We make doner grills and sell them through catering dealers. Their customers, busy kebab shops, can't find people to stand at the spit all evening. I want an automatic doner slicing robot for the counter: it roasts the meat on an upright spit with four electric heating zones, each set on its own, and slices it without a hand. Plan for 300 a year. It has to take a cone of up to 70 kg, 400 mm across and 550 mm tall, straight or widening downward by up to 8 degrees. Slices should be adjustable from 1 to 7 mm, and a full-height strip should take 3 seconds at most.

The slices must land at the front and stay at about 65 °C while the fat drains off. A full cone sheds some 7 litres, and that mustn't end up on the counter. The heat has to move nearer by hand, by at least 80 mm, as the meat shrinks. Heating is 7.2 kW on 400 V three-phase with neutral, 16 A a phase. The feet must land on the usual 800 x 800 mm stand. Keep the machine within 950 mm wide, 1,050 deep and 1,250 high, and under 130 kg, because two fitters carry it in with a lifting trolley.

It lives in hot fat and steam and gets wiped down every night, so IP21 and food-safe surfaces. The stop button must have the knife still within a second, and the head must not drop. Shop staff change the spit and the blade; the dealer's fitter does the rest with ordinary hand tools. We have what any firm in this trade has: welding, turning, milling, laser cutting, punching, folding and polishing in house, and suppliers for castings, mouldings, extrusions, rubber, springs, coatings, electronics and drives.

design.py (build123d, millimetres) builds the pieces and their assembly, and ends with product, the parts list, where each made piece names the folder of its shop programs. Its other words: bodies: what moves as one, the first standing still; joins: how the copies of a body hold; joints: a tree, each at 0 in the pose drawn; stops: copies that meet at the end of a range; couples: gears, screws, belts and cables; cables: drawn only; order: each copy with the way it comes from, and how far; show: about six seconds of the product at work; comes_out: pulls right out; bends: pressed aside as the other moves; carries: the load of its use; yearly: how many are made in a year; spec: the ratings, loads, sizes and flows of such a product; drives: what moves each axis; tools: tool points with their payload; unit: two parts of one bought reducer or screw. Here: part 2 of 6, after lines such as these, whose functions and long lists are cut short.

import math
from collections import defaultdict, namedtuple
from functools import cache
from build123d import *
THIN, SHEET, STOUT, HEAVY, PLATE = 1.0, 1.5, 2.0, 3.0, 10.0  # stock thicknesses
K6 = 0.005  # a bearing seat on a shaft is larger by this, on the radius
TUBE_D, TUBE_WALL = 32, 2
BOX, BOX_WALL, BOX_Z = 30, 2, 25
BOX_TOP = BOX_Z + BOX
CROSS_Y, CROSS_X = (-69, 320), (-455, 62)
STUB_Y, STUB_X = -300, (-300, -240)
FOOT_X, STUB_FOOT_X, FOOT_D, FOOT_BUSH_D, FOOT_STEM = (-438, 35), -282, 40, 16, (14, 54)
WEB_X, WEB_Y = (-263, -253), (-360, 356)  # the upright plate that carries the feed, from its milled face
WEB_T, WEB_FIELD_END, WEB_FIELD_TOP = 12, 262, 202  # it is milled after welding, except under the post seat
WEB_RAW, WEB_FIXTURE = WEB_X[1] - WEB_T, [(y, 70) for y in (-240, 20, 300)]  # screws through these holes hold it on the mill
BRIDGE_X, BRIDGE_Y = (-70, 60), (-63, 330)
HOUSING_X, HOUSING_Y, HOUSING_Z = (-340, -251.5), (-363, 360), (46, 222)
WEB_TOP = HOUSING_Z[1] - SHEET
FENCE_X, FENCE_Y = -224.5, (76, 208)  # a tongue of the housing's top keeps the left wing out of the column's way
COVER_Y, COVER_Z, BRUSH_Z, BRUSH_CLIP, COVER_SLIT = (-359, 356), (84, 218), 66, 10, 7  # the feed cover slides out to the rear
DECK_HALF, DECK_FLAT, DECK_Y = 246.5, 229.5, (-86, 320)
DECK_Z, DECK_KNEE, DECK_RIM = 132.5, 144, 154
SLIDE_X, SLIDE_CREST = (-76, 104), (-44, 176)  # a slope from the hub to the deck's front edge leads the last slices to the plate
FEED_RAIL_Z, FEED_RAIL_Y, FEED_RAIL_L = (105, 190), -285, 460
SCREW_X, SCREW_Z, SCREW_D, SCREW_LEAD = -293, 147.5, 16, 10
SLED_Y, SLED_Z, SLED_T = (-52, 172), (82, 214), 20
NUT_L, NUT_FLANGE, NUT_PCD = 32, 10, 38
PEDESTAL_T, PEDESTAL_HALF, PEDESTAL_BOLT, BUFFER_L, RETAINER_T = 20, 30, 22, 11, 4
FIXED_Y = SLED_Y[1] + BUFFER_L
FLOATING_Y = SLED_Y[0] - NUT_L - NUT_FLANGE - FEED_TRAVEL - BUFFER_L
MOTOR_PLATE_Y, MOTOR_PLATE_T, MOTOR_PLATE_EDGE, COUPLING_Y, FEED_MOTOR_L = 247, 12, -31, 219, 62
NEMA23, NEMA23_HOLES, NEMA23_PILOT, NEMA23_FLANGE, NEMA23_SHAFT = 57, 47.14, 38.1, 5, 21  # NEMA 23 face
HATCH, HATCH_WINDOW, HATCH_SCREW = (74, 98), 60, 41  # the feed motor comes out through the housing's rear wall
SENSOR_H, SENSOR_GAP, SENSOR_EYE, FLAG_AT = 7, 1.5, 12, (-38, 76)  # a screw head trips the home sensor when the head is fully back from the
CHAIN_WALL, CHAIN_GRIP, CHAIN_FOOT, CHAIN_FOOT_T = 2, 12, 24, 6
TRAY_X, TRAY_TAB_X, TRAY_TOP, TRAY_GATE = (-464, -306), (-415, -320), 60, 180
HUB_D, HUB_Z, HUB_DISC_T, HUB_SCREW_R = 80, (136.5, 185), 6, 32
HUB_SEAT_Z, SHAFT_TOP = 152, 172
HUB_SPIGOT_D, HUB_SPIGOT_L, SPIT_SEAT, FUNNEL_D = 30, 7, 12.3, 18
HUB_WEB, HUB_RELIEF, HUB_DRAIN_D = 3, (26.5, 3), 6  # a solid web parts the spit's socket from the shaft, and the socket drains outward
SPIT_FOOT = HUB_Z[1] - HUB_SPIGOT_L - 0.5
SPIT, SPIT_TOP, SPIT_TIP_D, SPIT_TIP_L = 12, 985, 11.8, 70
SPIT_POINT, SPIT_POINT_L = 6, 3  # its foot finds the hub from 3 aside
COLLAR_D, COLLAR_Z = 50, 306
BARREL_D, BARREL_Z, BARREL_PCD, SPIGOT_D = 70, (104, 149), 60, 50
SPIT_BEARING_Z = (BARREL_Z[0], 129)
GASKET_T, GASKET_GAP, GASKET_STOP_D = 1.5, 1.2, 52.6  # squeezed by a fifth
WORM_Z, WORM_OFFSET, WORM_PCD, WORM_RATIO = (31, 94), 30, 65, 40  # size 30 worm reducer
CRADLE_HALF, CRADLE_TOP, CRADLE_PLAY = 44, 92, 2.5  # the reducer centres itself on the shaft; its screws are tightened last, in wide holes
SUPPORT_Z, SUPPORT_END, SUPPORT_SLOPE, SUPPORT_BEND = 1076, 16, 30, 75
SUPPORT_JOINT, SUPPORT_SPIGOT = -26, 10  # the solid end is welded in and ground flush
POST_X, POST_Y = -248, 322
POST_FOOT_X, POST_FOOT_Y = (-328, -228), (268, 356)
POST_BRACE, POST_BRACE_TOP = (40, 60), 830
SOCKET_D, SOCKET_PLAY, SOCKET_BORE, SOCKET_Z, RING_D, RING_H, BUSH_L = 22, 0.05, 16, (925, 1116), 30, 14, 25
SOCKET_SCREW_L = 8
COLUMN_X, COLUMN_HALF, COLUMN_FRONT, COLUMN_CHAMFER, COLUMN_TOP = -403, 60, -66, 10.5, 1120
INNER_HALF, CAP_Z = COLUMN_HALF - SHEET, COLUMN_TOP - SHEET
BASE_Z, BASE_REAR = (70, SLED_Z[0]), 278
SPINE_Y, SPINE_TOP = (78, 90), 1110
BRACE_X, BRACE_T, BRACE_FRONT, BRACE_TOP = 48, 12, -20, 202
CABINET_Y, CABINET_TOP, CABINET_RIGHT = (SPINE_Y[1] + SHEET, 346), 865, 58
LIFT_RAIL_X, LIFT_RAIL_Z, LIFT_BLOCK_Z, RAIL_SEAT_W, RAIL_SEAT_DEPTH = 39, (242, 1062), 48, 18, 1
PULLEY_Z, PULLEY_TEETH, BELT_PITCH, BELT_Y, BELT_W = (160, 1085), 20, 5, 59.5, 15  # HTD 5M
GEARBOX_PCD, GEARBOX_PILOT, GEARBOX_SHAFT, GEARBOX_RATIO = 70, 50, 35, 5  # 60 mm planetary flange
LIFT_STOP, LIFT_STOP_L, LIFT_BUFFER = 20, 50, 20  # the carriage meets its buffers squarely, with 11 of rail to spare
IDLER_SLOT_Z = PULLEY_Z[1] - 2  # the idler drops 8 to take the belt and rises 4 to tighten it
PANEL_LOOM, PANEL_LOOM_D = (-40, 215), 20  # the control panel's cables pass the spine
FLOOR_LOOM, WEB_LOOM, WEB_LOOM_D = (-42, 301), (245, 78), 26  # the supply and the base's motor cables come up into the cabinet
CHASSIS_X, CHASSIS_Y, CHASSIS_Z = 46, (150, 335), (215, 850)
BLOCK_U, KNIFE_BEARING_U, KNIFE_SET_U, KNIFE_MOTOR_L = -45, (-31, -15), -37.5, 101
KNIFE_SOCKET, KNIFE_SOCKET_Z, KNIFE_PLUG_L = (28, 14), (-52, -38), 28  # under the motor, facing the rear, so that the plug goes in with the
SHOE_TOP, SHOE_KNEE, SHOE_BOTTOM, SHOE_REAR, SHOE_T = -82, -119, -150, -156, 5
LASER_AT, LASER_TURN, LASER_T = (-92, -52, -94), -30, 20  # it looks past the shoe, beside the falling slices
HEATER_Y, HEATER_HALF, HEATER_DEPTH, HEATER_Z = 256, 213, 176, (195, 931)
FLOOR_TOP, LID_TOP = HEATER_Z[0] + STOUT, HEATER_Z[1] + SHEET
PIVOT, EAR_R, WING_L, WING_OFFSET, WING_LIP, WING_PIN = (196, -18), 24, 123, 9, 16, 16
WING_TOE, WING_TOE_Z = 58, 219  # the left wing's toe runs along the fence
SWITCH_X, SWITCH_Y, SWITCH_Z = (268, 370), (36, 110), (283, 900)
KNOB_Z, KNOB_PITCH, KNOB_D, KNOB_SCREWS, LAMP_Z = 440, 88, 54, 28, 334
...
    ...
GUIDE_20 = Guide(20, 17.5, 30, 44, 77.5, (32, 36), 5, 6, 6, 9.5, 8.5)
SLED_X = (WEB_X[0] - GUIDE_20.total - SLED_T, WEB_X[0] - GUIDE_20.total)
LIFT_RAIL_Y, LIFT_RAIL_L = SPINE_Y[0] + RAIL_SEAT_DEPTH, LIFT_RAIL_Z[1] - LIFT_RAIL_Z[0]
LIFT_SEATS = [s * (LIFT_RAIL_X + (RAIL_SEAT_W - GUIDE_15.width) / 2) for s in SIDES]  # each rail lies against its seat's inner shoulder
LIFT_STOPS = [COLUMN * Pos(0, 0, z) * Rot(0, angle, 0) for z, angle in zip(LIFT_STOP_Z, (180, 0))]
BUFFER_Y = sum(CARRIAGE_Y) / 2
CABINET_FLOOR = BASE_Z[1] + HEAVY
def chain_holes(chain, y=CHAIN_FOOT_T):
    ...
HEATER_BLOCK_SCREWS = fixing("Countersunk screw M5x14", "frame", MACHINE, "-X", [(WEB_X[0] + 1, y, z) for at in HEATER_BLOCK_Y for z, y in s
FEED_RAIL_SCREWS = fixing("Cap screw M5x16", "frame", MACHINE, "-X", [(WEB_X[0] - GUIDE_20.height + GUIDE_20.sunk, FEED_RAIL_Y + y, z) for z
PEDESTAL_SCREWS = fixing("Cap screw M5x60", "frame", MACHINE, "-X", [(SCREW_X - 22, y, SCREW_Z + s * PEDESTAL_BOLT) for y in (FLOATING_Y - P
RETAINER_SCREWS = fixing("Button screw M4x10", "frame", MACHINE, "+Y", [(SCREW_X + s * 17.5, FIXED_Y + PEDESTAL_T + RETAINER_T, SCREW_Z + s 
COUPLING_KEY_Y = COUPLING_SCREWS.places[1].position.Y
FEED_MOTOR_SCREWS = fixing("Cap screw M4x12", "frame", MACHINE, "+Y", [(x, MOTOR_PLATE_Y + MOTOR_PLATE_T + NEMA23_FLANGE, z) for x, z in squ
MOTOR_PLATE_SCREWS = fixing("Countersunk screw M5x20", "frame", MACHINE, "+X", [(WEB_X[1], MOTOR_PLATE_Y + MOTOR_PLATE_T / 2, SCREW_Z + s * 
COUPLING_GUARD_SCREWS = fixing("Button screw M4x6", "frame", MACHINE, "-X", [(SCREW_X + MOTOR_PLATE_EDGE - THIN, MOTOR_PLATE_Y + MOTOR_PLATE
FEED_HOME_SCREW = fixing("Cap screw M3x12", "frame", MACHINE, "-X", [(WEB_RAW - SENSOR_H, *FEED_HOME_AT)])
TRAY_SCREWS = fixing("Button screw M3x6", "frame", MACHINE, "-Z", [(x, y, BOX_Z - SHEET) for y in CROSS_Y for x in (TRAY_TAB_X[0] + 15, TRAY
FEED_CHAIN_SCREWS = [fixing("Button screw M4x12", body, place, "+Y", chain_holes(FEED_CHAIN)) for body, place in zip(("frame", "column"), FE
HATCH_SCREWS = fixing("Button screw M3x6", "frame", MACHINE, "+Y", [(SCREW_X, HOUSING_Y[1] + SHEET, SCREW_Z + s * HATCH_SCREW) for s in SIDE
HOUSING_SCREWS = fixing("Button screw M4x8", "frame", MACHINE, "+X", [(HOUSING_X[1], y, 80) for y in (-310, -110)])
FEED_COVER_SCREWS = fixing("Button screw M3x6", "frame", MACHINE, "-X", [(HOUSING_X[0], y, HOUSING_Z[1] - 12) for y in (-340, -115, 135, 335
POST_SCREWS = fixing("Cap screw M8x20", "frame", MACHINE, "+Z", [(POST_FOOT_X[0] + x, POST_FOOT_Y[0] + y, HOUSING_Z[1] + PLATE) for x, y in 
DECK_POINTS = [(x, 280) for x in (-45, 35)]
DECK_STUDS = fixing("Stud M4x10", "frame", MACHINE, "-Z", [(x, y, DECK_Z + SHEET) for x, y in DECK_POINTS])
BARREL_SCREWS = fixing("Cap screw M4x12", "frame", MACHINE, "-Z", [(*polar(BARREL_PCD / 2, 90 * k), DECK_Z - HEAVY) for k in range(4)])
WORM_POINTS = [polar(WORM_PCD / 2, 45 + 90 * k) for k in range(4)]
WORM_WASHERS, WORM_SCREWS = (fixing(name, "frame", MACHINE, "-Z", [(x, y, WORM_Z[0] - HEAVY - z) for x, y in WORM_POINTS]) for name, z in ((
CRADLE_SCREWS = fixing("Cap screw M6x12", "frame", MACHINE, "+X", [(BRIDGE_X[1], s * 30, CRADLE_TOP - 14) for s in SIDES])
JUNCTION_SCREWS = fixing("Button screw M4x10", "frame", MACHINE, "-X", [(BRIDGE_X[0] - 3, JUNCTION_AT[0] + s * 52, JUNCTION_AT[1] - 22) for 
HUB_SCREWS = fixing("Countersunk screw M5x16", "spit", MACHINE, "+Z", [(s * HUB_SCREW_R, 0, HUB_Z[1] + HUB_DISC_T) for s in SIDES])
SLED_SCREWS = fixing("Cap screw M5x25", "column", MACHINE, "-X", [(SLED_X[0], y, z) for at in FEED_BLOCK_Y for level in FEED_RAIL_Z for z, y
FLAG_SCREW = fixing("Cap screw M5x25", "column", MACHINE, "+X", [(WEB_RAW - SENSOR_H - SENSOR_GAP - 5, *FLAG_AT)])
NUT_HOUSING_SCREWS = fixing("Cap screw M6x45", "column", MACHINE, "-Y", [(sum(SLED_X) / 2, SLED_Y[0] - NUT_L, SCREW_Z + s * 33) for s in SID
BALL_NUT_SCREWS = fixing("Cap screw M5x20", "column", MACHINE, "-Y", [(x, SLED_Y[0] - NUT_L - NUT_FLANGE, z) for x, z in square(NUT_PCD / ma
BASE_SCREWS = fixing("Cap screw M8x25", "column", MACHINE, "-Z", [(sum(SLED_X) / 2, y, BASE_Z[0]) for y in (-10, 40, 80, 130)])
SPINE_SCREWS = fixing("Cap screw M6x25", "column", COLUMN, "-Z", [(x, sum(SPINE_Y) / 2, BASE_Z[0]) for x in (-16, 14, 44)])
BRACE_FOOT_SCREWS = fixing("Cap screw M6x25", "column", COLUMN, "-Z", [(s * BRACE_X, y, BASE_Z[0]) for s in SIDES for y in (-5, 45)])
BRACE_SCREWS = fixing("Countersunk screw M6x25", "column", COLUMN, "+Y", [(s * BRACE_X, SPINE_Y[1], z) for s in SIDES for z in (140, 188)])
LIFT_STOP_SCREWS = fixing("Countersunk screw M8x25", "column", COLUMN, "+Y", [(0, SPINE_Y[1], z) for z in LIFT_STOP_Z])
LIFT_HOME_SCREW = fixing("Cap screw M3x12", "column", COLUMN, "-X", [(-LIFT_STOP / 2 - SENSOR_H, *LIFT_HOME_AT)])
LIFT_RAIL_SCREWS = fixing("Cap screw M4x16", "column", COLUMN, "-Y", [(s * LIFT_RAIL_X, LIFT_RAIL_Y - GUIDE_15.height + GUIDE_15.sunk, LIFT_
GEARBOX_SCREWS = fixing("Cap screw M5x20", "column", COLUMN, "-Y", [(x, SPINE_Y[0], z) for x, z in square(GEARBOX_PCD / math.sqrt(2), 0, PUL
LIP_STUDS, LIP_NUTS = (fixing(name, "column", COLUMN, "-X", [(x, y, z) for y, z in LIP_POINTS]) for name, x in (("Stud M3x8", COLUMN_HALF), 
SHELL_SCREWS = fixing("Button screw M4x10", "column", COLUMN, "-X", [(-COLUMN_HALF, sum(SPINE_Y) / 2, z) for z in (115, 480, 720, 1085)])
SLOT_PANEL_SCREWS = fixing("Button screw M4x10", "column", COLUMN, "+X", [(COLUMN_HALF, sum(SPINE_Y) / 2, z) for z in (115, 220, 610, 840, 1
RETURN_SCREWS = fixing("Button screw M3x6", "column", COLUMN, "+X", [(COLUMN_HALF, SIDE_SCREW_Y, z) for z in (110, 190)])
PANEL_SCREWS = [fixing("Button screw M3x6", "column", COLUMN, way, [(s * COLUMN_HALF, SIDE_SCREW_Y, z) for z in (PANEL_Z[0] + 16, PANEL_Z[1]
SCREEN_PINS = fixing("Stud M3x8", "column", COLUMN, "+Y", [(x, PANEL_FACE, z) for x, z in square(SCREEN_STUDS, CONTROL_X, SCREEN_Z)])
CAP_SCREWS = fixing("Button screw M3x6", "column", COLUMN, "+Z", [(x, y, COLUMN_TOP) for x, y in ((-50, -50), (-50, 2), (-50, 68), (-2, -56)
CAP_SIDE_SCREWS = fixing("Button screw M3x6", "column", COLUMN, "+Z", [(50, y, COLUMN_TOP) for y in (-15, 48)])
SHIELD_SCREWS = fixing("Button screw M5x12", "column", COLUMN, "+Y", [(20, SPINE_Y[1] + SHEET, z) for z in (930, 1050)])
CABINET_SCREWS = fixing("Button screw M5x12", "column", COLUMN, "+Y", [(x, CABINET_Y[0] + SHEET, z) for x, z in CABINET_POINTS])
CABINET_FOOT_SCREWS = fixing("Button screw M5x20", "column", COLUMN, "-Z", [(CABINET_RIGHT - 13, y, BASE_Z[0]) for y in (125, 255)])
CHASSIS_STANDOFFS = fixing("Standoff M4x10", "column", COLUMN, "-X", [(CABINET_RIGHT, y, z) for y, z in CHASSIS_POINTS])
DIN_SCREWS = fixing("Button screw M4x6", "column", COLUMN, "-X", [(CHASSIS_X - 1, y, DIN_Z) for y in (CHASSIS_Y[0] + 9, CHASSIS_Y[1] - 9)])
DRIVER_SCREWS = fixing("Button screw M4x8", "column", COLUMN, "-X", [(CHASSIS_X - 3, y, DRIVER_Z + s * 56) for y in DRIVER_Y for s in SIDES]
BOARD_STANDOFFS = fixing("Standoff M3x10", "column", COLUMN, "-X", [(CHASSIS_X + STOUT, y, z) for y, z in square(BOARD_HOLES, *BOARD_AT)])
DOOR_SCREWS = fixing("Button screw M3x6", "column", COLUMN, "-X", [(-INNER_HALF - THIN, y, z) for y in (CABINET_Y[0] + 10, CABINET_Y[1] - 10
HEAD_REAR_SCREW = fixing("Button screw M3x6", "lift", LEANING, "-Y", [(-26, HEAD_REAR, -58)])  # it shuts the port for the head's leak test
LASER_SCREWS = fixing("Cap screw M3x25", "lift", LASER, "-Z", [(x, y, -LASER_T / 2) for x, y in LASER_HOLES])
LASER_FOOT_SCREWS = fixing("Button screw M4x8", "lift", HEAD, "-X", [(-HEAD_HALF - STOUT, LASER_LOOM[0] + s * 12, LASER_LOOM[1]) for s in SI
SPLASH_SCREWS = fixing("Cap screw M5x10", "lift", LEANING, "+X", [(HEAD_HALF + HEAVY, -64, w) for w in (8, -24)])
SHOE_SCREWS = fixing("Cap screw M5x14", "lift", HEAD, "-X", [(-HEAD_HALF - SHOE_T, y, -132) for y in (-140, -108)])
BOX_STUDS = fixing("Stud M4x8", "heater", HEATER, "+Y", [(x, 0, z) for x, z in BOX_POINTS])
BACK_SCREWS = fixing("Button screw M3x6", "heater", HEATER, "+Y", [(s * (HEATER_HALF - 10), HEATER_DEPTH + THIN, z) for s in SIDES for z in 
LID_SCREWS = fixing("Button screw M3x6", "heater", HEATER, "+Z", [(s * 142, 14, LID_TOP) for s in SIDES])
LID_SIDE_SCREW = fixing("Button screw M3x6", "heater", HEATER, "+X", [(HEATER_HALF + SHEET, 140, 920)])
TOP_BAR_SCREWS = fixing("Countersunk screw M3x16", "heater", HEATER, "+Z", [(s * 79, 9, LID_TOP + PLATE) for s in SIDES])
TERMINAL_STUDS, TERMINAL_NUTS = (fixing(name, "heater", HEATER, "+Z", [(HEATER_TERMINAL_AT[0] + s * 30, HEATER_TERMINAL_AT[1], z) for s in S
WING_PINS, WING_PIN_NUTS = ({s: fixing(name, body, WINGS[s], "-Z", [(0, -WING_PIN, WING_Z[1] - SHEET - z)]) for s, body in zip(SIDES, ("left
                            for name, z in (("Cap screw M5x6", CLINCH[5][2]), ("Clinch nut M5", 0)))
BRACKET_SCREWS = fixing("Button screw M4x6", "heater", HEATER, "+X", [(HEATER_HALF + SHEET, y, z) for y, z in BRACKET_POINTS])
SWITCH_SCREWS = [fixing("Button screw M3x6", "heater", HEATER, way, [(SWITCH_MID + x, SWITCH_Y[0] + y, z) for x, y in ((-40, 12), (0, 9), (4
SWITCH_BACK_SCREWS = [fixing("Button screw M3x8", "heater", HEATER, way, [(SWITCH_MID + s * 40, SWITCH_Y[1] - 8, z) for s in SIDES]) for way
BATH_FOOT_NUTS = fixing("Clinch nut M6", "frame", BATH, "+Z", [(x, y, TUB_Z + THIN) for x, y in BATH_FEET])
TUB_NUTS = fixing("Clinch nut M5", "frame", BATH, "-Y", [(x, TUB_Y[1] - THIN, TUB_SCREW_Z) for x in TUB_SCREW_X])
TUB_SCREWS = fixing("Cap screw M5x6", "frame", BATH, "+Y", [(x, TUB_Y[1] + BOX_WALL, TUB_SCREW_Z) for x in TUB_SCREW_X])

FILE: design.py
PAN_SCREWS = [fixing("Button screw M3x6", "frame", BATH, "+Y", [(x, TUB_Y[1] + SHEET, PAN_Z[0] - PAN_LUG_DROP) for x in (-150, 85)]),
              fixing("Button screw M3x6", "frame", BATH, "-X", [(-TUB_HALF - SHEET, s * 140, PAN_Z[0] - PAN_LUG_DROP) for s in SIDES])]
MAT_POINTS, MAT_T = square((200, 100)), 4
MAT_STUDS = fixing("Weld stud M4x10", "frame", BATH, "-Z", [(x, y, WELL_Z) for x, y in MAT_POINTS])
MAT_NUTS = fixing("Nut M4", "frame", BATH, "-Z", [(x, y, WELL_Z - MAT_T) for x, y in MAT_POINTS])
THERMOSTAT_SCREWS = fixing("Button screw M4x6", "frame", BATH, "-Y", [(DIAL_X + s * KNOB_SCREWS / 2, TUB_Y[0], DIAL_Z) for s in SIDES])
BATH_LAMP_NUT = fixing("Thin nut M10x0.75", "frame", BATH, "+Y", [(BATH_LAMP_X, TUB_Y[0] + THIN, DIAL_Z)])


# ---------------------------------------------------------------- earth studs

LOCK_WASHER_T, LUG_T, LUG_L, LUG_D = 0.6, 0.8, 16, 5
LUG_END = (LUG_L, 0, LOCK_WASHER_T + LUG_D / 2)
Earth = namedtuple("Earth", "stud nut place")


def earth_stud(body, frame, way, point, t, angle):
    """A stud pressed through a sheet at a point of its face; the lug points at the angle."""
    stud, nut = ([tuple(Vector(point) + Vector(WAYS[way]) * z)] for z in (-t, LOCK_WASHER_T + LUG_T))
    return Earth(fixing("Stud M5x10", body, frame, way, stud), fixing("Nut M5", body, frame, way, nut), frame * facing(way, *point) * Rot(0, 0, angle))


FRAME_EARTH = earth_stud("frame", MACHINE, "-X", (BRIDGE_X[0], 316, 72), HEAVY, 180)
CABINET_EARTH = earth_stud("column", COLUMN, "-X", (CHASSIS_X, 165, 380), STOUT, 90)
HEATER_EARTH = earth_stud("heater", HEATER, "+Z", (70, 155, FLOOR_TOP), STOUT, 0)
BATH_EARTH = earth_stud("frame", BATH, "+Z", (180, -90, TUB_Z + THIN), THIN, 270)
SWITCH_EARTH = earth_stud("heater", HEATER, "+X", (SWITCH_X[0] + SHEET, 76, 308), SHEET, 90)
EARTHS = [FRAME_EARTH, CABINET_EARTH, HEATER_EARTH, BATH_EARTH, SWITCH_EARTH]

# What is pressed into each sheet
PRESSED = {
    "Bridge": [FRAME_EARTH.stud, *clinch(3 + HEAVY, JUNCTION_SCREWS)],
    "Deck": [DECK_STUDS],
    "Low housing": clinch(2 * SHEET, HATCH_SCREWS),
    "Feed cover": clinch(2 * SHEET, FEED_COVER_SCREWS),
    "Chain tray": clinch(CHAIN_FOOT_T + SHEET, FEED_CHAIN_SCREWS[0]),
    "Reducer cradle": clinch(2 * HEAVY, CRADLE_SCREWS),
    "Column shell": clinch(2 * SHEET, RETURN_SCREWS, CAP_SCREWS),
    "Control panel": [SCREEN_PINS, *clinch(2 * SHEET, *PANEL_SCREWS)],
    "Slot panel": [LIP_STUDS, *clinch(2 * SHEET, CAP_SIDE_SCREWS)],
    "Cabinet": [CHASSIS_STANDOFFS, *clinch(THIN + SHEET, DOOR_SCREWS)],
    "Cabinet floor": clinch(CABINET_FLOOR - BASE_Z[0], CABINET_FOOT_SCREWS),
    "Mounting plate": [BOARD_STANDOFFS, CABINET_EARTH.stud, *clinch(1 + STOUT, DIN_SCREWS), *clinch(3 + STOUT, DRIVER_SCREWS)],
    "Left cheek": clinch(SHOE_T + HEAVY, SHOE_SCREWS) + clinch(STOUT + HEAVY, LASER_FOOT_SCREWS),
    "Right cheek": clinch(2 * HEAVY, SPLASH_SCREWS),
    "Head hood": clinch(STOUT, HEAD_REAR_SCREW),
    "Laser bracket": clinch(LASER_T + STOUT, LASER_SCREWS),
    "Heater case": [BOX_STUDS, *clinch(2 * SHEET, BRACKET_SCREWS, LID_SCREWS, LID_SIDE_SCREW), *clinch(THIN + SHEET, BACK_SCREWS), *clinch(PLATE + 2 * SHEET, TOP_BAR_SCREWS)],
    "Heater floor": [HEATER_EARTH.stud, TERMINAL_STUDS],
    "Left wing": [WING_PIN_NUTS[-1]],
    "Right wing": [WING_PIN_NUTS[1]],
    "Switch box": [SWITCH_EARTH.stud, *clinch(2 * SHEET, *SWITCH_SCREWS)],
    "Switch back": clinch(3 * SHEET, *SWITCH_BACK_SCREWS),
    "Bath box": [BATH_FOOT_NUTS, TUB_NUTS, BATH_EARTH.stud, *clinch(SHEET + THIN, *PAN_SCREWS)],
}


def make_lock_washer():
    with BuildPart() as washer:
        ring(10, 5.3, 0, LOCK_WASHER_T)
        prism([Rot(0, 0, 30 * k) * rectangle(4, 6, -0.4, 0.4) for k in range(12)], "Z", 0, LOCK_WASHER_T, CUT)
    return washer.part


def make_earth_lug():
    with BuildPart() as lug:
        prism([circle(10), rectangle(0, 10, -2, 2)], "Z", LOCK_WASHER_T, LOCK_WASHER_T + LUG_T)
        prism(circle(5.3), "Z", LOCK_WASHER_T, LOCK_WASHER_T + LUG_T, CUT)
        prism(circle(LUG_D - 0.4, 0, LUG_END[2]), "X", 7, LUG_L)  # crimp barrel
    return lug.part


# ---------------------------------------------------------------- frame and deck

def box_tube(x0, x1, y):
    prism(rectangle(y - BOX / 2, y + BOX / 2, BOX_Z, BOX_TOP, 2 * BOX_WALL), "X", x0, x1)
    prism(rectangle(y - BOX / 2 + BOX_WALL, y + BOX / 2 - BOX_WALL, BOX_Z + BOX_WALL, BOX_TOP - BOX_WALL, BOX_WALL), "X", x0, x1, CUT)


def make_cross_tube():
    with BuildPart() as tube:
        box_tube(*CROSS_X, 0)
        prism([circle(FOOT_BUSH_D, x, 0) for x in FOOT_X], "Z", BOX_Z, BOX_TOP, CUT)
        clear(TUB_SCREWS, on=Pos(0, CROSS_Y[0], 0))
        prism([circle(10, x, TUB_SCREW_Z) for x in TUB_SCREW_X], "Y", 0, BOX, CUT)  # the screws pass the far wall
        tap(TRAY_SCREWS, on=Pos(0, CROSS_Y[0], 0))
    return tube.part


def make_foot_stub():
    with BuildPart() as stub:
        box_tube(*STUB_X, 0)
        prism(circle(FOOT_BUSH_D, STUB_FOOT_X, 0), "Z", BOX_Z, BOX_TOP, CUT)
    return stub.part


def make_foot_bush():
    r = FOOT_BUSH_D / 2 - 0.05
    with BuildPart() as bush:
        turned([(5, 0), (r - 0.5, 0), (r, 0.5), (r, BOX - 0.5), (r - 0.5, BOX), (5, BOX)])
    return bush.part


def feed_field():
    """The milled face in (y, z). The lower rail lies against its bottom edge."""
    (front, rear), edge, shoulder = WEB_Y, SCREW_Z - PEDESTAL_HALF, FEED_RAIL_Z[0] - GUIDE_20.width / 2
    first, last = FEED_RAIL_Y - 11, FEED_RAIL_Y + FEED_RAIL_L + 11
    return outline([(front - 20, edge), (first, edge), (first, shoulder, 8), (last, shoulder, 8), (last, edge), (rear + 20, edge), (rear + 20, WEB_FIELD_TOP), (WEB_FIELD_END, WEB_FIELD_TOP),
                    (WEB_FIELD_END, WEB_TOP + 20), (front - 20, WEB_TOP + 20)])


def feed_plate_blank():
    with BuildPart() as blank:
        prism(rectangle(*WEB_Y, BOX_TOP, WEB_TOP - 2, 2), "X", WEB_RAW, WEB_X[1])
        prism([rectangle(y0, y1, 124, 170, 10) for y0, y1 in ((-320, -190), (-165, -85), (-50, 50))], "X", WEB_RAW, WEB_X[1], CUT)
        prism(circle(WEB_LOOM_D, *WEB_LOOM), "X", WEB_RAW, WEB_X[1], CUT)  # cable way
        prism([circle(CLEARANCE[8], *at) for at in WEB_FIXTURE], "X", WEB_RAW, WEB_X[1], CUT)
    return blank.part


def make_feed_plate():
    with BuildPart() as plate:
        add(feed_plate_blank())
        prism(feed_field(), "X", WEB_RAW, WEB_X[0], CUT)
        clear(HEATER_BLOCK_SCREWS, MOTOR_PLATE_SCREWS)
        tap(FEED_RAIL_SCREWS, PEDESTAL_SCREWS, FEED_HOME_SCREW, HOUSING_SCREWS)
    return plate.part


def make_gusset():
    with BuildPart() as gusset:
        prism(outline([(0, 0), (150, 0), (150, 8), (12, 50), (0, 50)]), "Y", -HEAVY / 2, HEAVY / 2)
    return gusset.part


def make_post_seat():
    left, (front, rear) = POST_FOOT_X[0], POST_FOOT_Y
    with BuildPart() as seat:
        prism(outline([(left, front, 4), (WEB_RAW, front), (WEB_RAW, rear), (left, rear, 4)]), "Z", WEB_TOP - PLATE, WEB_TOP)
        tap(POST_SCREWS)
    return seat.part


def make_bridge():
    left, right = BRIDGE_X
    with BuildPart() as bridge:
        prism(strip([(right, BOX_TOP), (right, DECK_Z), (left, DECK_Z), (left, BOX_TOP)], HEAVY), "Y", *BRIDGE_Y)
        for x in (left, right - HEAVY):
            block(x, x + HEAVY, CROSS_Y[0] - 10, BRIDGE_Y[0], BOX_TOP, 90)  # toes on the front tube
        prism(circle(SPIGOT_D + 0.4), "Z", DECK_Z - HEAVY, DECK_Z, CUT)
        prism([circle(CLEARANCE[4], x, y) for x, y in DECK_POINTS], "Z", DECK_Z - HEAVY, DECK_Z, CUT)
        clear(BARREL_SCREWS, CRADLE_SCREWS)
        press_holes("Bridge")
    return bridge.part


DECK_SECTION = [(-DECK_HALF, DECK_RIM), (-DECK_HALF, DECK_KNEE), (-DECK_FLAT, DECK_Z), (DECK_FLAT, DECK_Z), (DECK_HALF, DECK_KNEE), (DECK_HALF, DECK_RIM)]


def make_deck():
    with BuildPart() as deck:
        prism(strip(DECK_SECTION, SHEET), "Y", DECK_Y[0], DECK_Y[1] - SHEET)
        prism(circle(SPIGOT_D + 0.4), "Z", DECK_Z, DECK_KNEE, CUT)
        clear(BARREL_SCREWS)
        press_holes("Deck")
    return deck.part


def end_wall(section, y):
    """A sheet from y to the rear that closes a folded trough. It is welded all along the trough's section."""
    with BuildPart() as wall:
        prism(outline([section[0], *[(*corner, 2 * SHEET) for corner in section[1:-1]], section[-1]]), "Y", y, y + SHEET)
    return wall.part


def make_deck_back():
    return end_wall(DECK_SECTION, DECK_Y[1] - SHEET)


SLIDE_SECTION = [(SLIDE_CREST[0], DECK_Z + SHEET), SLIDE_CREST, (DECK_Y[0], DECK_Z + SHEET)]


def make_slice_slide():
    """Welded tight to the deck and to its two ends, so that no fat gets under it."""
    left, right = SLIDE_X
    with BuildPart() as chute:
        prism(strip(SLIDE_SECTION, SHEET), "X", left + SHEET, right - SHEET)
        block(left, right, DECK_Y[0] - 5, 0, DECK_Z, DECK_Z + SHEET, CUT)  # its front edge is bevelled to lie on the deck
    return chute.part


def make_slide_end():
    foot, crest, front = SLIDE_SECTION
    with BuildPart() as end:
        prism(outline([foot, (*crest, 2 * SHEET), front]), "X", 0, SHEET)
    return end.part


def make_low_housing():
    depth, (left, right) = HOUSING_Z[1] - HOUSING_Z[0], HOUSING_X
    with BuildPart() as housing:
        add(hung(HOUSING_Z[1]) * tray(left, right, -HOUSING_Y[1], -HOUSING_Y[0], SHEET, left=20, right=depth - 14, front=depth - 14, rear=depth))
        first, last = HEATER_BLOCK_Y[0] - 42, HEATER_BLOCK_Y[1] + 42
        prism(outline([(-85, 0), (400, 0), (400, 120), (last, 120), (last, 213, 2), (first, 213, 2), (first, 120), (-85, 120)]), "X", right - SHEET, right, CUT)  # clears gussets and guide blocks
        block(right - SHEET - 10, right, HOUSING_Y[1] - SHEET, HOUSING_Y[1], 0, 105, CUT)
        block(left, left + COVER_SLIT, HOUSING_Y[1] - 2 * SHEET, HOUSING_Y[1], 0, HOUSING_Z[1], CUT)
        block(right - 2 * SHEET, right, FENCE_Y[0] - STOUT, FENCE_Y[1] + STOUT, 0, HOUSING_Z[1], CUT)
        block(right - 2 * SHEET, FENCE_X, *FENCE_Y, WEB_TOP, HOUSING_Z[1])
        prism(circle(2 * (WING_TOE + 3), -PIVOT[0], HEATER_Y + PIVOT[1]) & rectangle(right - 2 * SHEET, FENCE_X, *FENCE_Y), "Z", WEB_TOP, HOUSING_Z[1], CUT)  # the wing opens only with the heater back
        prism(Pos(SCREW_X, SCREW_Z) * rectangle(*[s * HATCH_WINDOW / 2 for s in SIDES * 2], 3), "Y", HOUSING_Y[1] - SHEET, HOUSING_Y[1], CUT)
        clear(HOUSING_SCREWS, FEED_COVER_SCREWS, POST_SCREWS)
        press_holes("Low housing")
    return housing.part


def make_motor_hatch():
    with BuildPart() as hatch:
        prism(Pos(SCREW_X, SCREW_Z) * rectangle(*[s * size / 2 for size in HATCH for s in SIDES], 4), "Y", HOUSING_Y[1], HOUSING_Y[1] + SHEET)
        clear(HATCH_SCREWS)
    return hatch.part


COVER_X = (HOUSING_X[0] + SHEET, HOUSING_X[0] + 2 * SHEET)


def make_feed_cover():
    with BuildPart() as cover:
        prism(rectangle(*COVER_Y, *COVER_Z, 2), "X", *COVER_X)
        ways = [(COUPLING_KEY_Y, SCREW_Z)] + [(-100, z) for z in (SCREW_Z, *FEED_RAIL_Z)]  # for the coupling's key and the grease gun
        prism([circle(10, y, z) for y, z in ways], "X", *COVER_X, CUT)
        press_holes("Feed cover")
    return cover.part


def make_feed_brush():
    (outer, inner), edge, front, rear = COVER_X, COVER_Z[0], COVER_Y[0] + 4, COVER_Y[1] - 4
    with BuildPart() as brush:
        block(outer - 1, inner + 1, front, rear, edge - 1, edge + BRUSH_CLIP)
        block(outer, inner, front, rear, edge, edge + BRUSH_CLIP, CUT)
        block(outer, inner, front, rear, BRUSH_Z, edge - 1)  # bristles
        block(outer, inner, SLED_Y[0] - 1, SLED_Y[1] + 1, BRUSH_Z, edge - 1, CUT)  # the column's base parts them; they are drawn cut away there
    return brush.part


def make_foot():
    with BuildPart() as foot:
        turned([(0, 0), (FOOT_D / 2, 0), (FOOT_D / 2, 7), (9, FOOT_STEM[0]), (5, FOOT_STEM[0]), (5, FOOT_STEM[1]), (0, FOOT_STEM[1])])
    return foot.part


def make_junction_box():
    with BuildPart() as box:
        prism(rectangle(-45, 45, -30, 30, 6), "Z", 0, 80)
        prism(rectangle(-58, 58, 16, 28, 3), "Z", 0, 3)
        prism([circle(CLEARANCE[4], s * 52, 22) for s in SIDES], "Z", 0, 3, CUT)
        prism([circle(20, 0, z) for z in (13, 37)], "X", -60, 60)  # glands
        prism([circle(13, y, 64) for y in (-21, -7, 7)], "X", 0, 57)  # fuse caps, reached from the rear
    return box.part


def make_chain_tray():
    (left, right), floor, (front, rear) = TRAY_X, BOX_Z - SHEET, CROSS_Y
    with BuildPart() as trough:
        prism(strip([(left, TRAY_TOP), (left, floor), (right, floor), (right, TRAY_TOP)], SHEET), "Y", front + FOOT_D / 2 + 1, rear - FOOT_D / 2 - 1)
        block(TRAY_TAB_X[1], right, TRAY_GATE, rear, floor, TRAY_TOP, CUT)  # the cables come in here
        prism(rectangle(*TRAY_TAB_X, front - 10, rear + 10, 4), "Z", floor, BOX_Z)  # tabs under the cross tubes
        clear(TRAY_SCREWS)
        press_holes("Chain tray")
    return trough.part


def make_chain_end(chain, hole=CLEARANCE[4]):
    """An end bracket that also grips the cables."""
    r, holes = chain.d / 2 + CHAIN_WALL, chain_holes(chain)
    with BuildPart() as end:
        prism(outline([(-r, 0), (r, 0), (r, chain.height + r, r), (-r, chain.height + r, r)]), "Z", 0, CHAIN_GRIP)
        prism(rectangle(r - 1, holes[0][0] + 6, 0, CHAIN_FOOT, 2), "Y", 0, CHAIN_FOOT_T)
        prism(circle(chain.d, 0, chain.height), "Z", 0, CHAIN_GRIP, CUT)
        prism(rectangle(r - 1, holes[0][0] - 4, 3, CHAIN_FOOT - 3, 2), "Y", 0, 2, CUT)  # the foot is cored out underneath
        prism([circle(hole, x, z) for x, _, z in holes], "Y", 0, CHAIN_FOOT_T, CUT)
    return end.part


# ---------------------------------------------------------------- guides and bearings

def rail_section(guide, play=0):
    w, h = guide.width / 2 + play, guide.height + play
    half = [(w, -play), (w, 0.3 * h), (w - 2.2, 0.42 * h), (w - 2.2, 0.6 * h), (w, 0.72 * h), (w, h - 1), (w - 1, h)]
    return outline(half + [(-x, z) for x, z in half[::-1]])


def make_rail(guide, length, holes):
    with BuildPart() as rail:
        prism(rail_section(guide), "Y", 0, length)
        prism([circle(guide.bore, 0, y) for y in holes], "Z", 0, guide.height, CUT)
        prism([circle(guide.counterbore, 0, y) for y in holes], "Z", guide.height - guide.sunk, guide.height, CUT)
    return rail.part


def make_guide_block(guide):
    half, end = guide.block / 2, guide.length / 2
    with BuildPart() as carriage:
        prism(rectangle(-half, half, 4.5, guide.total), "Y", 11 - end, end - 11)
        prism(rectangle(0.5 - half, half - 0.5, 4.5, guide.total - 1, 1), "Y", -end, end)  # end caps with wipers
        prism(rail_section(guide, 0.05), "Y", -end, end, CUT)
        prism([circle(guide.screw, x, y) for x, y in square(guide.holes)], "Z", guide.total - guide.depth, guide.total, CUT)
    return carriage.part


BEARINGS = {7001: (12, 17.1, 28, 8), 6001: (12, 17.1, 28, 8), 6002: (15, 20.4, 32, 9), 6004: (20, 27, 42, 12)}  # bore, inner ring, outside, width


def make_inner_ring(size):
    bore, shoulder, _, width = BEARINGS[size]
    with BuildPart() as race:
        ring(shoulder, bore, 0, width)
    return race.part


def make_outer_ring(size):
    _, shoulder, outside, width = BEARINGS[size]
    with BuildPart() as race:
        turned([(shoulder / 2 + 0.3, 0), (outside / 2 - 0.3, 0), (outside / 2, 0.3), (outside / 2, width - 0.3), (outside / 2 - 0.3, width), (shoulder / 2 + 0.3, width)])
    return race.part


def make_lip_seal(shaft, outside):
    r, o = shaft / 2, outside / 2
    with BuildPart() as seal:
        turned([(r, 2), (r + 1.5, 2), (r + 1.5, 5.5), (o - 1.5, 5.5), (o - 1.5, 0), (o, 0), (o, 7), (r + 1, 7), (r, 4)])
    return seal.part


def make_circlip(groove, outside, t):
    with BuildPart() as clip:
        ring(outside, groove, 0, t)
        block(-1.5, 1.5, 0, outside, 0, t, CUT)
    return clip.part


def make_key(width, length):
    with BuildPart() as key:
        prism(slot(0, length / 2, width, length), "X", 0, width)
    return key.part


PLUG_Y, PLUG_NOSE_L = -(NEMA23 + KNIFE_SOCKET[1]) / 2, 9


def plug_nose():
    """One corner is cut off as a key."""
    w, h = (size / 2 - 2 for size in KNIFE_SOCKET)
    return Pos(0, PLUG_Y) * outline([(-w, -h, 1), (w - 3, -h), (w, 3 - h), (w, h, 1), (-w, h, 1)])

def make_knife_plug():
    (w, h), mouth = KNIFE_SOCKET, KNIFE_SOCKET_Z[0]
    with BuildPart() as plug:
        prism(rectangle(-w / 2, w / 2, PLUG_Y - h / 2, PLUG_Y + h / 2 - 0.5, 2), "Z", mouth - KNIFE_PLUG_L, mouth)
        prism(plug_nose(), "Z", mouth, mouth + PLUG_NOSE_L)
    return plug.part


def make_knife_motor():
    """A 57 mm motor with its face on z = 0; the rear cap holds the Hall sensors."""
    half, (w, h) = NEMA23 / 2, KNIFE_SOCKET
    with BuildPart() as motor:
        prism(rectangle(-half, half, -half, half, 4), "Z", 16 - KNIFE_MOTOR_L, 0)
        prism(rectangle(3 - half, half - 3, 3 - half, half - 3, 8), "Z", -KNIFE_MOTOR_L, 0)
        prism(circle(25), "Z", 0, 1.6)
        block(-w / 2, w / 2, -half - h, -half, *KNIFE_SOCKET_Z)  # socket for the phases and the Hall sensors
        prism(plug_nose(), "Z", KNIFE_SOCKET_Z[0], KNIFE_SOCKET_Z[0] + PLUG_NOSE_L, CUT)
        prism(circle(8.1), "Z", 20 - KNIFE_MOTOR_L, 1.6, CUT)
        prism([circle(4, x, y) for x, y in square(NEMA23_HOLES)], "Z", -10, 0, CUT)
    return motor.part


def make_feed_motor():
    """A NEMA 23 stepper with its face on z = 0 and its corners cut back behind the flange."""
    half = NEMA23 / 2
    with BuildPart() as motor:
        prism(rectangle(-half, half, -half, half, 4), "Z", -FEED_MOTOR_L, 0)
        prism([rectangle(x - 7, x + 7, y - 7, y + 7, 4) for x, y in square(NEMA23_HOLES + 5)], "Z", -FEED_MOTOR_L, -NEMA23_FLANGE, CUT)
        prism(circle(NEMA23_PILOT), "Z", 0, 1.6)
        prism(circle(8.1), "Z", 20 - FEED_MOTOR_L, 1.6, CUT)
        prism([circle(5, x, y) for x, y in square(NEMA23_HOLES)], "Z", -NEMA23_FLANGE, 0, CUT)
    return motor.part


def make_rotor(length, shaft):
    with BuildPart() as rotor:
        turned([(0, 20.1 - length), (4, 20.1 - length), (4, shaft - 0.5), (3.5, shaft), (0, shaft)])
        block(-4, 4, 3.5, 4, 4, shaft, CUT)  # flat for the set screw
    return rotor.part


# ---------------------------------------------------------------- feed drive

SCREW_AXIS = Pos(SCREW_X, 0, SCREW_Z)
FIXED_BLOCK, FLOATING_BLOCK = SCREW_AXIS * Pos(0, FIXED_Y, 0), SCREW_AXIS * Pos(0, FLOATING_Y, 0) * Rot(180, 0, 0)


def along_screw(y):
    return facing("+Y", SCREW_X, y, SCREW_Z)


def make_bearing_block():
    with BuildPart() as pedestal:
        prism(rectangle(-22, WEB_X[0] - SCREW_X, -PEDESTAL_HALF, PEDESTAL_HALF), "Y", 0, PEDESTAL_T)
        prism(circle(22), "Y", 0, PEDESTAL_T, CUT)
        prism(circle(28), "Y", 4, PEDESTAL_T, CUT)  # H7, for the 7001 pair or the 6001 bearing
        add(facing("+Y", 0, PEDESTAL_T - 0.5, 0) * Solid.make_cone(14, 14.5, 0.5), mode=CUT)
        clear(PEDESTAL_SCREWS, on=FIXED_BLOCK)
        tap_blind(RETAINER_SCREWS, on=FIXED_BLOCK)
    return pedestal.part


def make_bearing_retainer():
    with BuildPart() as retainer:
        prism(rectangle(-22, 22, -18, 18, 4), "Y", PEDESTAL_T, PEDESTAL_T + RETAINER_T)
        prism(circle(24), "Y", PEDESTAL_T, PEDESTAL_T + RETAINER_T, CUT)
        clear(RETAINER_SCREWS, on=FIXED_BLOCK)
    return retainer.part


def make_screw_spacer():
    with BuildPart() as spacer:
        ring(16, 12.1, 0, 4, 0.3)
    return spacer.part


def make_ball_screw():
    front, rear, r = FLOATING_Y - 4, FIXED_Y + 4, SCREW_D / 2
    with BuildPart() as screw:
        turned([(0, front - 11.5), (5.5, front - 11.5), (6, front - 11), (6, front - 9.1), (5.75, front - 9.1), (5.75, front - 8), (6, front - 8), (6, front), (r, front), (r, rear),
                (6, rear), (6, COUPLING_Y), (5, COUPLING_Y), (5, COUPLING_Y + 13), (0, COUPLING_Y + 13)])
        block(-5, -4.5, -5, 5, COUPLING_Y + 1, COUPLING_Y + 13, CUT)
    return screw.part


def make_ball_nut():
    with BuildPart() as nut:
        turned([(8.05, -NUT_FLANGE), (24, -NUT_FLANGE), (24, 0), (13.98, 0), (13.98, NUT_L - 1), (13, NUT_L - 0.2), (8.05, NUT_L - 0.2)])
        prism([rectangle(20, 30, -30, 30), rectangle(-30, -20, -30, 30)], "Z", -NUT_FLANGE, 0, CUT)
        prism([circle(CLEARANCE[5], x, y) for x, y in square(NUT_PCD / math.sqrt(2))], "Z", -NUT_FLANGE, 0, CUT)
    return nut.part


def make_screw_buffer():
    with BuildPart() as buffer:
        ring(28, 17, 0, BUFFER_L)
    return buffer.part


def make_coupling():
    with BuildPart() as coupling:
        turned([(5, 0), (12.5, 0), (12.5, 11), (11.5, 11), (11.5, 19), (12.5, 19), (12.5, 30), (4, 30), (4, 15), (5, 15)])
        prism([circle(4, 0, z) for z in (6, 24)], "X", -13, 0, CUT)
    return coupling.part


def make_motor_plate():
    with BuildPart() as plate:
        prism(rectangle(MOTOR_PLATE_EDGE, WEB_X[0] - SCREW_X, -PEDESTAL_HALF, PEDESTAL_HALF), "Y", 0, MOTOR_PLATE_T)
        prism(circle(NEMA23_PILOT + 0.1), "Y", 0, MOTOR_PLATE_T, CUT)
        tap(FEED_MOTOR_SCREWS, on=SCREW_AXIS * Pos(0, MOTOR_PLATE_Y, 0))
        tap_blind(MOTOR_PLATE_SCREWS, COUPLING_GUARD_SCREWS, on=SCREW_AXIS * Pos(0, MOTOR_PLATE_Y, 0))
    return plate.part


def make_coupling_guard():
    left, right, half = MOTOR_PLATE_EDGE, WEB_X[0] - SCREW_X - 10, 31.5
    with BuildPart() as guard:
        prism(strip([(right, -half), (left, -half), (left, half), (right, half)], THIN), "Y", FIXED_Y + PEDESTAL_T - 5, MOTOR_PLATE_Y + MOTOR_PLATE_T)
        prism(circle(6, COUPLING_KEY_Y, 0), "X", left - THIN, left, CUT)  # the key reaches the motor's set screw
        clear(COUPLING_GUARD_SCREWS, on=SCREW_AXIS)
    return guard.part


def make_nut_housing():
    half = [(25, 27), (5, 27, 7), (5, 42), (-25, 42)]
    with BuildPart() as housing:
        prism(outline(half + [(x, -z, *r) for x, z, *r in half[::-1]]), "Y", -NUT_L, 0)
        prism(circle(28), "Y", -NUT_L, 0, CUT)  # H7, for the 1610 nut
        add(facing("-Y", 0, 0.5 - NUT_L, 0) * Solid.make_cone(14, 14.5, 0.5), mode=CUT)
        clear(NUT_HOUSING_SCREWS, on=SCREW_AXIS * Pos(0, SLED_Y[0], 0))
        tap_blind(BALL_NUT_SCREWS, on=SCREW_AXIS * Pos(0, SLED_Y[0], 0))
    return housing.part


def make_feed_carriage():
    with BuildPart() as sled:
        block(-SLED_T, 0, *SLED_Y, SLED_Z[0] - SCREW_Z, SLED_Z[1] - SCREW_Z)
        block(-9.5, 0, *SLED_Y, -10, 10, CUT)  # the ball screw passes here
        clear(SLED_SCREWS, on=SCREW_AXIS)
        tap_blind(NUT_HOUSING_SCREWS, BASE_SCREWS, on=SCREW_AXIS)
    return sled.part


def make_home_sensor():
    with BuildPart() as sensor:
        block(-8, SENSOR_EYE + 5, -4, 4, 0, SENSOR_H)
        prism(circle(3.2), "Z", 0, SENSOR_H, CUT)
    return sensor.part


# ---------------------------------------------------------------- spit

DECK_TOP = DECK_Z + SHEET
BARREL_FOOT = DECK_TOP + GASKET_GAP
SHAFT_SHOULDER = SPIT_BEARING_Z[1] + BEARINGS[6004][3]
WORM_KEY, HUB_KEY = (5, 45, 40), (6, 18, HUB_SEAT_Z + 1)  # DIN 6885 keys: width, length, lower end


def make_spit_housing():
    (bottom, top), r, seat = BARREL_Z, BARREL_D / 2, BEARINGS[6004][2] / 2
    lower, upper = SPIT_BEARING_Z[0] + BEARINGS[6004][3], SPIT_BEARING_Z[1]
    with BuildPart() as barrel:
        turned([(seat + 0.5, bottom), (SPIGOT_D / 2 - 1, bottom), (SPIGOT_D / 2, bottom + 1), (SPIGOT_D / 2, DECK_TOP), (GASKET_STOP_D / 2, DECK_TOP), (GASKET_STOP_D / 2, BARREL_FOOT),
                (r, BARREL_FOOT), (r, top - 2), (r - 2, top), (seat + 0.5, top), (seat, top - 0.5), (seat, upper),
                (18, upper), (18, lower), (seat - 0.01, lower), (seat - 0.01, bottom + 0.5)])  # seats H7 above, N7 below
        tap_blind(BARREL_SCREWS)
    return barrel.part


def make_deck_gasket():
    with BuildPart() as gasket:
        ring(BARREL_D, GASKET_STOP_D + 0.2, DECK_TOP, DECK_TOP + GASKET_T)
        clear(BARREL_SCREWS, d=4.2)
    return gasket.part


def make_spit_shaft():
    foot, clip, seat = WORM_Z[0] + 2, BARREL_Z[0], BEARINGS[6004][0] / 2 + K6
    with BuildPart() as shaft:
        turned([(0, foot), (6.2, foot), (6.99, foot + 0.8), (6.99, 99), (9.5, 99), (seat, 99.5), (seat, clip - 1.3), (9.5, clip - 1.3), (9.5, clip), (seat, clip), (seat, SHAFT_SHOULDER),
                (12.5, SHAFT_SHOULDER), (12.5, HUB_SEAT_Z - 1), (12, HUB_SEAT_Z), (9.99, HUB_SEAT_Z), (9.99, SHAFT_TOP - 0.5), (9.5, SHAFT_TOP), (0, SHAFT_TOP)])
        for (width, length, z), floor in ((WORM_KEY, 4), (HUB_KEY, 6.5)):
            prism(slot(0, z + length / 2, width, length), "X", floor, 13, CUT)
    return shaft.part


HUB_BORE_TOP, HUB_DRAIN_Z, KEYWAY_R = SPIT_FOOT - HUB_WEB, SPIT_FOOT + HUB_DRAIN_D / 2, 12.8


def hub_blank():
    """The hub as it leaves the lathe. The groove at the end of its blind bore takes the broach's chips."""
    r, (bottom, top), seat, relief, end = HUB_D / 2, HUB_Z, HUB_SPIGOT_D / 2, HUB_RELIEF[0] / 2, HUB_BORE_TOP
    with BuildPart() as blank:
        turned([(36.5, bottom), (r - 0.5, bottom), (r, bottom + 0.5), (r, top), (seat + 0.5, top), (seat, top - 0.5), (seat, SPIT_FOOT), (0, SPIT_FOOT),
                (0, end), (relief, end), (relief, end - HUB_RELIEF[1]), (10, end - HUB_RELIEF[1]), (10, HUB_SEAT_Z + 0.5), (10.5, HUB_SEAT_Z), (36.5, HUB_SEAT_Z)])
    return blank.part


def make_hub():
    r = HUB_D / 2
    with BuildPart() as hub:
        add(hub_blank())
        block(0, KEYWAY_R, -HUB_KEY[0] / 2, HUB_KEY[0] / 2, HUB_SEAT_Z, HUB_BORE_TOP - HUB_RELIEF[1], CUT)  # keyway
        prism(circle(6, 0, HUB_SEAT_Z + 8), "X", -r, 0, CUT)
        prism(circle(6.6, 0, HUB_SEAT_Z + 8), "X", -r, -22, CUT)
        prism(circle(HUB_DRAIN_D, 0, HUB_DRAIN_Z), "Y", HUB_SPIGOT_D / 2 - 2, r, CUT)
        tap_blind(HUB_SCREWS)
    return hub.part


def hub_disc_blank():
    """The disc as it leaves the lathe."""
    r, spigot, funnel, face = HUB_D / 2, HUB_SPIGOT_D / 2 - 0.05, FUNNEL_D / 2, HUB_Z[1]
    bottom, top, bore = face - HUB_SPIGOT_L, face + HUB_DISC_T, SPIT / 2
    with BuildPart() as blank:
        turned([(bore, bottom), (spigot - 0.5, bottom), (spigot, bottom + 0.5), (spigot, face), (r, face), (r, top), (funnel, top), (bore, top - funnel + bore)])
    return blank.part


def make_hub_disc():
    with BuildPart() as disc:
        add(hub_disc_blank())
        prism(rectangle(*[s * SPIT_SEAT / 2 for s in SIDES * 2]), "Z", HUB_Z[1] - HUB_SPIGOT_L, HUB_Z[1] + HUB_DISC_T, CUT)
        block(-HUB_DRAIN_D / 2, HUB_DRAIN_D / 2, 0, HUB_SPIGOT_D, SPIT_FOOT, SPIT_FOOT + HUB_DRAIN_D, CUT)  # it meets the hub's drain
        clear(HUB_SCREWS)
    return disc.part


def make_spit():
    r, half, neck = SPIT_TIP_D / 2, SPIT / 2, SPIT_TOP - SPIT_TIP_L
    with BuildPart() as spit:
        prism(rectangle(-half, half, -half, half, 0.5), "Z", SPIT_FOOT, SPIT_TOP)
        turned([(3, SPIT_TOP), (r, SPIT_TOP - 12), (r, neck), (r + 4, neck - 4), (r + 4, SPIT_TOP)], CUT)  # journal and point
        slopes = [outline([(s * SPIT_POINT / 2, SPIT_FOOT), (s * half, SPIT_FOOT), (s * half, SPIT_FOOT + SPIT_POINT_L)]) for s in SIDES]
        for axis in "XY":
            prism(slopes, axis, -half, half, CUT)
    return spit.part


def make_spit_collar():
    with BuildPart() as collar:
        prism(circle(COLLAR_D), "Z", 0, PLATE)
        prism(rectangle(*[s * (SPIT + 0.2) / 2 for s in SIDES * 2]), "Z", 0, PLATE, CUT)
    return collar.part


def make_reducer_cradle():
    """A torque arm under the reducer, screwed to one wall of the bridge."""
    wall, z = BRIDGE_X[1] - HEAVY, WORM_Z[0] - HEAVY
    with BuildPart() as cradle:
        prism(strip([(-38, z), (wall, z), (wall, CRADLE_TOP)], HEAVY), "Y", -CRADLE_HALF, CRADLE_HALF)
        prism([circle(32)] + [circle(WORM_SCREWS.d + CRADLE_PLAY, x, y) for x, y in WORM_POINTS], "Z", z, z + HEAVY, CUT)
        press_holes("Reducer cradle")
    return cradle.part


WORM_MID = sum(WORM_Z) / 2


def make_worm_reducer():
    with BuildPart() as case:
        prism(outline([(-57, -40, 4), (40, -40, 14), (40, 40, 14), (-57, 40, 4)]), "Z", WORM_Z[0] + 4, WORM_Z[1] - 4)
        prism(circle(76), "Z", *WORM_Z)
        prism(rectangle(-WORM_OFFSET - 29, 29 - WORM_OFFSET, WORM_MID - 29, WORM_MID + 29, 4), "Y", 40, 55)
        prism(circle(25.1), "Z", *WORM_Z, CUT)
        prism(circle(50.1), "Z", WORM_MID - 8.05, WORM_MID + 8.05, CUT)
        prism(circle(10.1, -WORM_OFFSET, WORM_MID), "Y", -30, 55, CUT)
        prism([circle(6, x, y) for x, y in WORM_POINTS], "Z", WORM_Z[0], WORM_Z[0] + 11, CUT)
    return case.part


def make_worm_wheel():
    with BuildPart() as wheel:
        ring(25, 14, *WORM_Z)
        ring(49.6, 14, WORM_MID - 8, WORM_MID + 8)
        block(0, 9.3, -WORM_KEY[0] / 2, WORM_KEY[0] / 2, *WORM_Z, CUT)
    return wheel.part


def make_spit_motor():
    half = NEMA23 / 2
    with BuildPart() as motor:
        prism(rectangle(-half, half, -half, half, 4), "Z", -76, 0)
        prism(rectangle(3 - half, half - 3, 3 - half, half - 3, 8), "Z", -92, 0)
        prism(circle(10.1), "Z", -70, 0, CUT)
    return motor.part


def make_worm():
    with BuildPart() as worm:
        prism(circle(10), "Z", -69.9, 84.9)
    return worm.part


# ---------------------------------------------------------------- top support

SUPPORT_PATH = [(SUPPORT_JOINT, 0, SUPPORT_Z), (POST_X, 0, SUPPORT_Z), (POST_X, POST_Y, SUPPORT_Z - POST_Y * math.tan(math.radians(SUPPORT_SLOPE))), (POST_X, POST_Y, HOUSING_Z[1] + PLATE)]


def make_top_support():
    with BuildPart() as support:
        bent_tube(SUPPORT_PATH, SUPPORT_BEND)
    return support.part


def support_cap_blank():
    r, spigot, root = TUBE_D / 2, TUBE_D / 2 - TUBE_WALL - 0.15, SUPPORT_JOINT - SUPPORT_SPIGOT
    with BuildPart() as blank:
        turned([(0, root), (spigot - 1, root), (spigot, root + 1), (spigot, SUPPORT_JOINT), (r, SUPPORT_JOINT), (r, SUPPORT_END - 0.5), (r - 0.5, SUPPORT_END), (0, SUPPORT_END)])
    return blank.part


def make_support_cap():
    """The solid end of the support, along z from the socket's axis. It guides the socket in a reamed hole."""
    with BuildPart() as cap:
        add(support_cap_blank())
        prism(circle(SOCKET_D), "Y", -TUBE_D, TUBE_D, CUT)
        prism(circle(5), "X", 0, TUBE_D, CUT)  # for the socket's screw
    return cap.part


def make_socket_screw():
    with BuildPart() as screw:
        turned([(0, 0), (2, 0), (2.5, 0.5), (2.5, SOCKET_SCREW_L), (6.5, SOCKET_SCREW_L), (7, SOCKET_SCREW_L + 0.5), (7, SOCKET_SCREW_L + 4.5), (6.5, SOCKET_SCREW_L + 5), (0, SOCKET_SCREW_L + 5)])
    return screw.part


def brace_section(inset=0):
    w, h = POST_BRACE
    return rectangle(inset - w / 2, w / 2 - inset, inset - h / 2, h / 2 - inset, 2 * BOX_WALL - inset)


def make_post_brace():
    with BuildPart() as brace:
        prism(brace_section() - brace_section(BOX_WALL), "Z", HOUSING_Z[1] + PLATE, POST_BRACE_TOP)
    return brace.part


def make_brace_cap():
    with BuildPart() as cap:
        prism(brace_section(0.5), "Z", POST_BRACE_TOP, POST_BRACE_TOP + SHEET)
    return cap.part


def make_post_foot():
    with BuildPart() as foot:
        prism(rectangle(*POST_FOOT_X, *POST_FOOT_Y, 6), "Z", HOUSING_Z[1], HOUSING_Z[1] + PLATE)
        clear(POST_SCREWS)
    return foot.part


def make_socket():
    with BuildPart() as socket:
        ring(SOCKET_D - SOCKET_PLAY, SOCKET_BORE, 0, SOCKET_Z[1] - SOCKET_Z[0], 0.5)
        turned([(0, 0), (9, 0), (8.5, 0.5), (8.5, BUSH_L), (0, BUSH_L)], CUT)  # seat of the bush
    return socket.part


def make_socket_bush():
    r = SPIT_TIP_D / 2 + 0.1
    with BuildPart() as bush:
        turned([(r + 1.5, 0), (8.52, 0), (8.52, BUSH_L - 1), (8.2, BUSH_L), (r, BUSH_L), (r, 3)])  # knurled outside
    return bush.part


def make_socket_ring():
    with BuildPart() as collar:
        ring(RING_D, SOCKET_D, 0, RING_H, 0.5)
        prism(circle(4, 0, RING_H / 2), "X", -RING_D, RING_D, CUT)
    return collar.part


# ---------------------------------------------------------------- column

def make_column_base():
    tongue = SLED_X[1] - COLUMN_X
    with BuildPart() as base:
        prism(outline([(-COLUMN_HALF, COLUMN_FRONT, 3), (COLUMN_HALF - COLUMN_CHAMFER, COLUMN_FRONT, 3), (COLUMN_HALF, SLED_Y[0], 3), (tongue, SLED_Y[0], 3), (tongue, SLED_Y[1], 3),
                       (CABINET_RIGHT, SLED_Y[1], 4), (CABINET_RIGHT, BASE_REAR, 3), (-COLUMN_HALF, BASE_REAR, 3)]), "Z", *BASE_Z)
        clear(BASE_SCREWS, SPINE_SCREWS, BRACE_FOOT_SCREWS, CABINET_FOOT_SCREWS, on=COLUMN)
        tap(FEED_CHAIN_SCREWS[1], on=COLUMN)
        tap_blind(FLAG_SCREW, on=COLUMN)
    return base.part


def spine_blank():
    with BuildPart() as blank:
        block(-INNER_HALF, INNER_HALF, *SPINE_Y, BASE_Z[1], SPINE_TOP)
        prism([circle(GEARBOX_PILOT, 0, PULLEY_Z[0]), slot(0, IDLER_SLOT_Z, 12.2, 24), circle(PANEL_LOOM_D, *PANEL_LOOM)], "Y", *SPINE_Y, CUT)
    return blank.part


def make_spine():
    with BuildPart() as spine:
        add(spine_blank())
        prism([slot(x, sum(LIFT_RAIL_Z) / 2, RAIL_SEAT_W, LIFT_RAIL_L + RAIL_SEAT_W) for x in LIFT_SEATS], "Y", SPINE_Y[0], LIFT_RAIL_Y, CUT)
        prism(circle(CLEARANCE[5], 0, sum(SPINE_Y) / 2), "Z", PULLEY_Z[1], SPINE_TOP, CUT)
        clear(GEARBOX_SCREWS, BRACE_SCREWS, LIFT_STOP_SCREWS, on=COLUMN)
        tap(LIFT_RAIL_SCREWS, SHIELD_SCREWS, CABINET_SCREWS, on=COLUMN)
        tap_blind(SPINE_SCREWS, SHELL_SCREWS, SLOT_PANEL_SCREWS, on=COLUMN)
    return spine.part


def make_spine_brace():
    rear, floor = SPINE_Y[0], BASE_Z[1]
    with BuildPart() as brace:
        prism(outline([(rear, floor), (rear, BRACE_TOP), (rear - 20, BRACE_TOP, 6), (BRACE_FRONT, floor + 20, 6), (BRACE_FRONT, floor)]), "X", -BRACE_T / 2, BRACE_T / 2)
        tap_blind(BRACE_FOOT_SCREWS, BRACE_SCREWS, on=COLUMN * Pos(BRACE_X, 0, 0))
    return brace.part


BUFFER_STUD = Fixing("Stud", 5, 6, [LIFT_STOPS[1] * facing("-Z", 0, BUFFER_Y, -LIFT_STOP / 2)], [], "column")


def make_lift_stop():
    """It stands out of the spine between the belt's runs, and carries a buffer and, at the top, the home sensor."""
    with BuildPart() as stop:
        block(-LIFT_STOP / 2, LIFT_STOP / 2, SPINE_Y[0] - LIFT_STOP_L, SPINE_Y[0], -LIFT_STOP / 2, LIFT_STOP / 2)
        tap_blind(LIFT_STOP_SCREWS, LIFT_HOME_SCREW, BUFFER_STUD, on=LIFT_STOPS[1])
    return stop.part


def make_lift_buffer():
    with BuildPart() as buffer:
        turned([(0, -BUFFER_STUD.length), (2.5, -BUFFER_STUD.length), (2.5, 0), (LIFT_BUFFER / 2, 0), (LIFT_BUFFER / 2, LIFT_BUFFER), (0, LIFT_BUFFER)])
    return buffer.part
